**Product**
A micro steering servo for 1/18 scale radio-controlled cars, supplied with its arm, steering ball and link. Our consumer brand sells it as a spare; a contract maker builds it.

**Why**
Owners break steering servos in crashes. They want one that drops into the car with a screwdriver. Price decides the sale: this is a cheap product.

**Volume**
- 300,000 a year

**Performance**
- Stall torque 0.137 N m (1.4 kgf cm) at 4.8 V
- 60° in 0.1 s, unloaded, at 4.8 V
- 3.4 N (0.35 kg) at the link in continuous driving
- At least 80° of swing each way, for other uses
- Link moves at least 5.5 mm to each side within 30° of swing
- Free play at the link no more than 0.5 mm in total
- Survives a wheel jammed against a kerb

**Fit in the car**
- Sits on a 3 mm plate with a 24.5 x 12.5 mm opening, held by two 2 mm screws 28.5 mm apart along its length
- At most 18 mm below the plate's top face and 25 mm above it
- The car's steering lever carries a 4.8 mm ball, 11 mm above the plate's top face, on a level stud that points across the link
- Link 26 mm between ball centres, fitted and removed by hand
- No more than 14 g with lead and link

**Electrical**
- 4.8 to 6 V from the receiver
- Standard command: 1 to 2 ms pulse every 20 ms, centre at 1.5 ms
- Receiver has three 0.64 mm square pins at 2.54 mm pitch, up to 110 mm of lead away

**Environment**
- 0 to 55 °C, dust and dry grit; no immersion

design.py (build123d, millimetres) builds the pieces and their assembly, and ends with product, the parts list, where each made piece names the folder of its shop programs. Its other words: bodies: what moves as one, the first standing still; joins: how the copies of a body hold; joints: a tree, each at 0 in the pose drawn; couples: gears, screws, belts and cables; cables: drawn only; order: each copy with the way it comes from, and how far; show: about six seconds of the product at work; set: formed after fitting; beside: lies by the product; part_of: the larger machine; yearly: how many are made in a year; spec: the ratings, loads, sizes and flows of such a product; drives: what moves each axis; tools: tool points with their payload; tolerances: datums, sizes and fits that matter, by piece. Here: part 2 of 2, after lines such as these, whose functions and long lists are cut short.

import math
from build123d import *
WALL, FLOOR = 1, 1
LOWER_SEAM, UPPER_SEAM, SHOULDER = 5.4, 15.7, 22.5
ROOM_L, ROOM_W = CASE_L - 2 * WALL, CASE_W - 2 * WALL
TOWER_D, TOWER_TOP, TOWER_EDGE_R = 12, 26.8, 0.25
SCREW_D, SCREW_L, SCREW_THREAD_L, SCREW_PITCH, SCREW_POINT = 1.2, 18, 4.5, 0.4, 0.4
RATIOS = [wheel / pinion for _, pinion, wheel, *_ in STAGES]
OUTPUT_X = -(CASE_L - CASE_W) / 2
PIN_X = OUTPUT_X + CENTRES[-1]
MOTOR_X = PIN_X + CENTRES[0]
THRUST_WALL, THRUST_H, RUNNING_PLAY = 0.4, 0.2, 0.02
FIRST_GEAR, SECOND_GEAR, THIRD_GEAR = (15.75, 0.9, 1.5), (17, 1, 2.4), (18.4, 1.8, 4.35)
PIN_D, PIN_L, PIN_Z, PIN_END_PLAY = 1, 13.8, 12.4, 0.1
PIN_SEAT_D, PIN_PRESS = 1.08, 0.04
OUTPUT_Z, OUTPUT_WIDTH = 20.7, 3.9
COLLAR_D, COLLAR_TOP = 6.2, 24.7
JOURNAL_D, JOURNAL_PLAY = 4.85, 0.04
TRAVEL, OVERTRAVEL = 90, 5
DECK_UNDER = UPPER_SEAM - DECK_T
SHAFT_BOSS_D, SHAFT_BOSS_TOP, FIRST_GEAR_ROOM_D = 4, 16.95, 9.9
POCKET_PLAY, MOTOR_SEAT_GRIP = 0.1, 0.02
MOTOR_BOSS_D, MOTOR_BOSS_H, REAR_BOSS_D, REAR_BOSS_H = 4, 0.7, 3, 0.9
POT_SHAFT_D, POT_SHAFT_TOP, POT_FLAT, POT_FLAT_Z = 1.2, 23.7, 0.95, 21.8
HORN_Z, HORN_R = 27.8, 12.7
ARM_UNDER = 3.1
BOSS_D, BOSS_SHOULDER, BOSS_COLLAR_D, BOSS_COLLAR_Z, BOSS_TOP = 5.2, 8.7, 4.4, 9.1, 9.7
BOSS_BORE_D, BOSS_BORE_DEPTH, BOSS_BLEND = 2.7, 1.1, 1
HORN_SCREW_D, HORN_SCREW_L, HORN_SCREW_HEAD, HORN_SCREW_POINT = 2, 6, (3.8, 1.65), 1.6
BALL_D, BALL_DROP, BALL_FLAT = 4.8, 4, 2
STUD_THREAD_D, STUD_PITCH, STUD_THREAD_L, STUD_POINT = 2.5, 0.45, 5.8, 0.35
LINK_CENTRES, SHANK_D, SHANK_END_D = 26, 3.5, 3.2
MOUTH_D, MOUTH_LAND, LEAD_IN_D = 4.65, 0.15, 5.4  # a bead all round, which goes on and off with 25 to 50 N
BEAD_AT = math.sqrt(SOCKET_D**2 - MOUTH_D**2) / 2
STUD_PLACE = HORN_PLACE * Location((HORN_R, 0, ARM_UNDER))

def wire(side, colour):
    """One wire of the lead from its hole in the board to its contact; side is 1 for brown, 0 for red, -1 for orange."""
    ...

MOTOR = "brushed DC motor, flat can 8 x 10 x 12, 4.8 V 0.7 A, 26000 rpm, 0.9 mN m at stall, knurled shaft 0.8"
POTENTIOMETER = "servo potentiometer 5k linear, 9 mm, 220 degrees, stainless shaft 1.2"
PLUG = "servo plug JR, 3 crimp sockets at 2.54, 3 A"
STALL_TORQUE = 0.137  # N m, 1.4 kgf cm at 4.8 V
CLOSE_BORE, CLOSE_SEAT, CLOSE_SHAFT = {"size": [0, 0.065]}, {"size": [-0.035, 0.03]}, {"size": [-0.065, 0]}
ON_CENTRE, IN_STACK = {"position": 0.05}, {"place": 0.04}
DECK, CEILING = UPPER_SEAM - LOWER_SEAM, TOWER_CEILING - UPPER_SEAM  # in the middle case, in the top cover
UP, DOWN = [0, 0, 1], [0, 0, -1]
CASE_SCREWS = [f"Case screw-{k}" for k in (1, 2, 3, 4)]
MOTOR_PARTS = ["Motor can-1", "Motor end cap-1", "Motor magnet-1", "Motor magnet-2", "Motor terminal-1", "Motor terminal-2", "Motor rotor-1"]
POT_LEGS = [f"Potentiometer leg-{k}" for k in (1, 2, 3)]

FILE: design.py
BALL_CENTRE = list((STUD_PLACE * Pos(0, 0, -BALL_DROP)).position)

product = {
    "name": "Micro RC steering servo, 9 g class, with horn and ball link",
    "yearly": 300000,
    "pieces": {
        "Top cover": {"folder": "top_cover", "material": "ABS", "finish": "black plastic"},
        "Middle case": {"folder": "middle_case", "material": "ABS", "finish": "black plastic", "set": True},
        "Bottom cover": {"folder": "bottom_cover", "material": "ABS", "finish": "black plastic"},
        "Motor pinion": {"folder": "motor_pinion", "material": "brass C360", "finish": "brass"},
        "First gear": {"folder": "first_gear", "material": "acetal (POM)", "finish": "white plastic"},
        "Second gear": {"folder": "second_gear", "material": "PA66-GF50", "finish": "white plastic"},
        "Third gear": {"folder": "third_gear", "material": "PA66-GF50", "finish": "white plastic"},
        "Output gear": {"folder": "output_gear", "material": "PA66-GF50", "finish": "black plastic"},
        "Horn": {"folder": "horn", "material": "PA6-GF30", "finish": "black plastic",
                 "threads": [{"male": False, "d": STUD_THREAD_D, "pitch": STUD_PITCH, "from": [HORN_R, 0, ARM_UNDER], "to": [HORN_R, 0, BOSS_TOP - BOSS_BORE_DEPTH]}]},
        "Ball stud": {"folder": "ball_stud", "material": "cold-heading steel C10C", "finish": "nickel",
                      "threads": [{"male": True, "d": STUD_THREAD_D, "pitch": STUD_PITCH, "from": [0, 0, STUD_PITCH], "to": [0, 0, STUD_THREAD_L]}]},
        "Link": {"folder": "link", "material": "acetal (POM)", "finish": "black plastic"},
        "Control board": {"folder": "control_board", "material": "FR4", "finish": "green"},
        "Motor can": {"bought": MOTOR, "material": "steel", "finish": "zinc steel", "grams": 1.2},
        "Motor end cap": {"bought": MOTOR, "material": "PA6", "finish": "black plastic", "grams": 0.15},
        "Motor magnet": {"bought": MOTOR, "material": "ferrite", "finish": "dark grey plastic", "grams": 0.27},
        "Motor terminal": {"bought": MOTOR, "material": "phosphor bronze", "finish": "brass"},
        "Motor rotor": {"bought": MOTOR, "material": "steel", "finish": "copper", "grams": 1.1},
        "Potentiometer body": {"bought": POTENTIOMETER, "material": "PBT-GF30", "finish": "black plastic", "grams": 0.3},
        "Potentiometer leg": {"bought": POTENTIOMETER, "material": "brass", "finish": "tin"},
        "Potentiometer shaft": {"bought": POTENTIOMETER, "material": "stainless steel 303", "finish": "steel", "grams": 0.28},
        "Gear pin": {"bought": f"needle roller {PIN_D} x {PIN_L}, hardened and ground", "material": "bearing steel 100Cr6", "finish": "steel", "grams": 0.08},
        "Case screw": {"bought": f"pan head screw for plastics {SCREW_D} x {SCREW_L}, cross recess, nickel plated", "material": "steel", "finish": "nickel", "grams": 0.17,
                       "threads": [{"male": True, "d": SCREW_D, "pitch": -SCREW_PITCH, "from": [0, 0, SCREW_THREAD_L - SCREW_L], "to": [0, 0, -SCREW_L]}]},
        "Horn screw": {"bought": f"TAPPING {HORN_SCREW_D}x{HORN_SCREW_L}", "finish": "blackened steel"},
        "Plug housing": {"bought": PLUG, "material": "PBT-GF30", "finish": "black plastic", "grams": 0.2},
        "Socket contact": {"bought": PLUG, "material": "brass", "finish": "tin", "grams": 0.07},
    },
    "bodies": {
        "case": ["Middle case-1"],
        "output": ["Output gear-1", "Potentiometer shaft-1", "Horn-1", "Horn screw-1", "Ball stud-1"],
        "third gear": ["Third gear-1"],
        "second gear": ["Second gear-1"],
        "first gear": ["First gear-1"],
        "rotor": ["Motor rotor-1", "Motor pinion-1"],
    },
    "joins": [
        ["Gear pin-1", "Middle case-1", "press"],  # its upper end is a snug fit in the top cover
        ["Motor pinion-1", "Motor rotor-1", "press"],
        ["Output gear-1", "Potentiometer shaft-1", "press"],  # on the flat and the crush ribs; the cover keeps it on
        ["Horn-1", "Output gear-1", "press"],  # pushed on by hand; the screw keeps it on
        # Such a stud usually locks itself by forming its thread; here it goes into a tapped hole with thread lock
        ["Ball stud-1", "Horn-1", "glue"],
        ["Motor can-1", "Middle case-1", "glue"],
        ["Middle case-1", "Potentiometer body-1", "stake"],
        *[[part, "Control board-1", "solder"] for part in ["Motor terminal-1", "Motor terminal-2", *POT_LEGS]],
    ],
    "joints": [
        # The range is the controller's; the lug meets the cover 5 degrees beyond each end.
        {"name": "steer", "type": "hinge", "on": "case", "moves": "output", "at": [OUTPUT_X, 0, TOWER_TOP], "axis": UP, "range": [-TRAVEL, TRAVEL]},
        {"name": "third gear", "type": "hinge", "on": "case", "moves": "third gear", "at": [PIN_X, 0, THIRD_GEAR[0] + 2], "axis": UP},
        {"name": "second gear", "type": "hinge", "on": "case", "moves": "second gear", "at": [OUTPUT_X, 0, SECOND_GEAR[0] + 1], "axis": UP},
        {"name": "first gear", "type": "hinge", "on": "case", "moves": "first gear", "at": [PIN_X, 0, FIRST_GEAR[0] + 1], "axis": UP},
        {"name": "rotor", "type": "hinge", "on": "case", "moves": "rotor", "at": [MOTOR_X, 0, DECK_UNDER], "axis": UP},
    ],
    "couples": [
        {"follows": "third gear", "drive": "steer", "ratio": -RATIOS[3], "between": ["Third gear-1", "Output gear-1"]},
        {"follows": "second gear", "drive": "third gear", "ratio": -RATIOS[2], "between": ["Second gear-1", "Third gear-1"]},
        {"follows": "first gear", "drive": "second gear", "ratio": -RATIOS[1], "between": ["First gear-1", "Second gear-1"]},
        {"follows": "rotor", "drive": "first gear", "ratio": -RATIOS[0], "between": ["Motor pinion-1", "First gear-1"]},
    ],
    # Bridge and lead take 0.24 V at stall: 0.855 mN m x 256.1 x 0.63 through four meshes. 26000 rpm / 256.1 is 60 degrees in 0.1 s.
    # The controller holds the stall torque to this on a higher supply, and falls back to the rated torque after a second of stall.
    "drives": [{"joint": "steer", "by": ["Motor can-1", "Motor rotor-1"], "rated": 0.045, "peak": STALL_TORQUE, "speed": 600, "brake": False}],
    "tools": [{"on": "Ball stud-1", "at": BALL_CENTRE, "payload_kg": 0.35}],
    # Rail VM: 4.8 to 6 V, 0.7 A at stall, from the receiver by the red wire to J1.2, back by the brown wire from J1.1.
    # Rail 3V3: regulator U3, 3 of its 50 mA, for controller U1, the bridge's logic and the potentiometer.
    # Motor: H-bridge U2 (1.8 A), tags soldered in M1. Potentiometer: analogue input of U1, legs soldered in RV1.
    # Supply voltage: divider R3, R4 to an analogue input of U1.
    # Command pulse: orange wire to J1.3, through R1 to U1. There is no brake, stop button or fan.
    "cables": [wire(1, "#5a3228"), wire(0, "#d62020"), wire(-1, "#f0a018")],
    "order": [
        {"put": ["Middle case-1"]},
        {"put": ["Gear pin-1"], "from": UP, "travel": 5},
        # Potentiometer and motor are each pushed home by their backs. The board then drops over their legs and tags, and is soldered from outside.
        {"put": ["Potentiometer body-1", "Potentiometer shaft-1", *POT_LEGS], "from": DOWN, "travel": 20},
        {"group": "motor", "steps": [{"put": MOTOR_PARTS}, {"put": ["Motor pinion-1"], "from": UP, "travel": 4}]},
        {"put": ["@motor"], "from": DOWN, "travel": 14},
        {"put": ["Control board-1"], "from": DOWN, "travel": 4},
        {"put": ["First gear-1"], "from": UP, "travel": 12},
        {"put": ["Second gear-1"], "from": UP, "travel": 12},
        {"put": ["Third gear-1"], "from": UP, "travel": 10},
        {"put": ["Output gear-1"], "from": UP, "travel": 8},
        {"put": ["Top cover-1"], "from": UP, "travel": 16},
        {"put": ["Bottom cover-1"], "from": DOWN, "travel": 8},
        {"put": CASE_SCREWS, "from": DOWN, "travel": 20},
        {"group": "horn", "steps": [{"put": ["Horn-1"]}, {"put": ["Ball stud-1"], "from": DOWN, "travel": 9}]},
        {"put": ["@horn"], "from": UP, "travel": 8},
        {"put": ["Horn screw-1"], "from": UP, "travel": 9},
        # The lead comes with its plug crimped on, and is soldered to the board before that goes in
        {"put": ["Plug housing-1", "Socket contact-1", "Socket contact-2", "Socket contact-3"], "from": [0, -1, 0], "travel": 10},
        {"put": ["Link-1"], "from": UP, "travel": 10},
    ],
    "show": [
        {"move": {"steer": 35}, "seconds": 0.8},
        {"move": {"steer": -35}, "seconds": 1},
        {"move": {"steer": TRAVEL}, "seconds": 1.5},
        {"move": {"steer": -TRAVEL}, "seconds": 1.8},
        {"move": {"steer": 0}, "seconds": 1},
    ],
    # Held closer than the rest: what sets the gears' centre distances and end floats, and the grip of the cups. The gear pin's seats are the datum.
    # The seats of each case part are formed by ground pins in one mould half, which are corrected after the first shots.
    "tolerances": {
        "Middle case": {"datums": [[0, ROOM_W / 2 + WALL / 2, DECK], [PIN_X - (PIN_D - PIN_PRESS) / 2, 0, DECK - 1], [OUTPUT_X - (POT_SHAFT_D + RUNNING_PLAY) / 2, 0, DECK + 0.6]],
                        "features": [{"at": [PIN_X, 0, DECK - 1], "d": PIN_SEAT_D, **CLOSE_SEAT},  # one core pin forms bore and flats
                                     {"at": [OUTPUT_X, 0, DECK], "d": POT_SHAFT_D + RUNNING_PLAY, **CLOSE_BORE, **ON_CENTRE},
                                     {"at": [MOTOR_X, 0, DECK - 0.4], "d": MOTOR_BOSS_D - MOTOR_SEAT_GRIP, **CLOSE_SEAT, **ON_CENTRE},
                                     {"at": [OUTPUT_X - 1.3, 0, SHAFT_BOSS_TOP - LOWER_SEAM], **IN_STACK}]},
        "Top cover": {"datums": [[0, ROOM_W / 2 + WALL / 2, 0], [PIN_X + PIN_D / 2, 0, CEILING + 0.8], [OUTPUT_X - (JOURNAL_D + JOURNAL_PLAY) / 2, 0, CEILING + 1]],
                      "features": [{"at": [PIN_X, 0, CEILING + 0.8], "d": PIN_D, "size": [-0.02, 0.045]},
                                   {"at": [OUTPUT_X, 0, CEILING + 1], "d": JOURNAL_D + JOURNAL_PLAY, **CLOSE_BORE, **ON_CENTRE},
                                   {"at": [PIN_X + 1.3, 0, CEILING], **IN_STACK}]},
        "Output gear": {"features": [{"at": [0, 0, COLLAR_TOP + 1 - OUTPUT_Z], "d": JOURNAL_D, **CLOSE_SHAFT}]},
        "Link": {"features": [{"at": at, "d": MOUTH_D, **CLOSE_SEAT}
                              for at in ([LINK_CENTRES / 2, 0, BEAD_AT + MOUTH_LAND / 2], [-LINK_CENTRES / 2, BEAD_AT + MOUTH_LAND / 2, 0])]},
        **{gear: {"datums": [[shaft_d / 2 + 0.3, 0, 0]],
                  "features": [{"at": [0, 0, 1], "d": shaft_d + RUNNING_PLAY, "size": "H8"}, {"at": [shaft_d / 2 + 0.2, 0, THRUST_H + width + length], **IN_STACK}]}
           for gear, shaft_d, (_, width, length) in (("First gear", PIN_D, FIRST_GEAR), ("Second gear", POT_SHAFT_D, SECOND_GEAR), ("Third gear", PIN_D, THIRD_GEAR))},
    },
    "beside": ["Link-1"],
    "part_of": "1/18 scale RC car",
    "spec": {"grams": 12, "volts": 4.8, "celsius": [0, 55], "loads": [{"joint": "steer", "newton_metres": STALL_TORQUE}]},
}
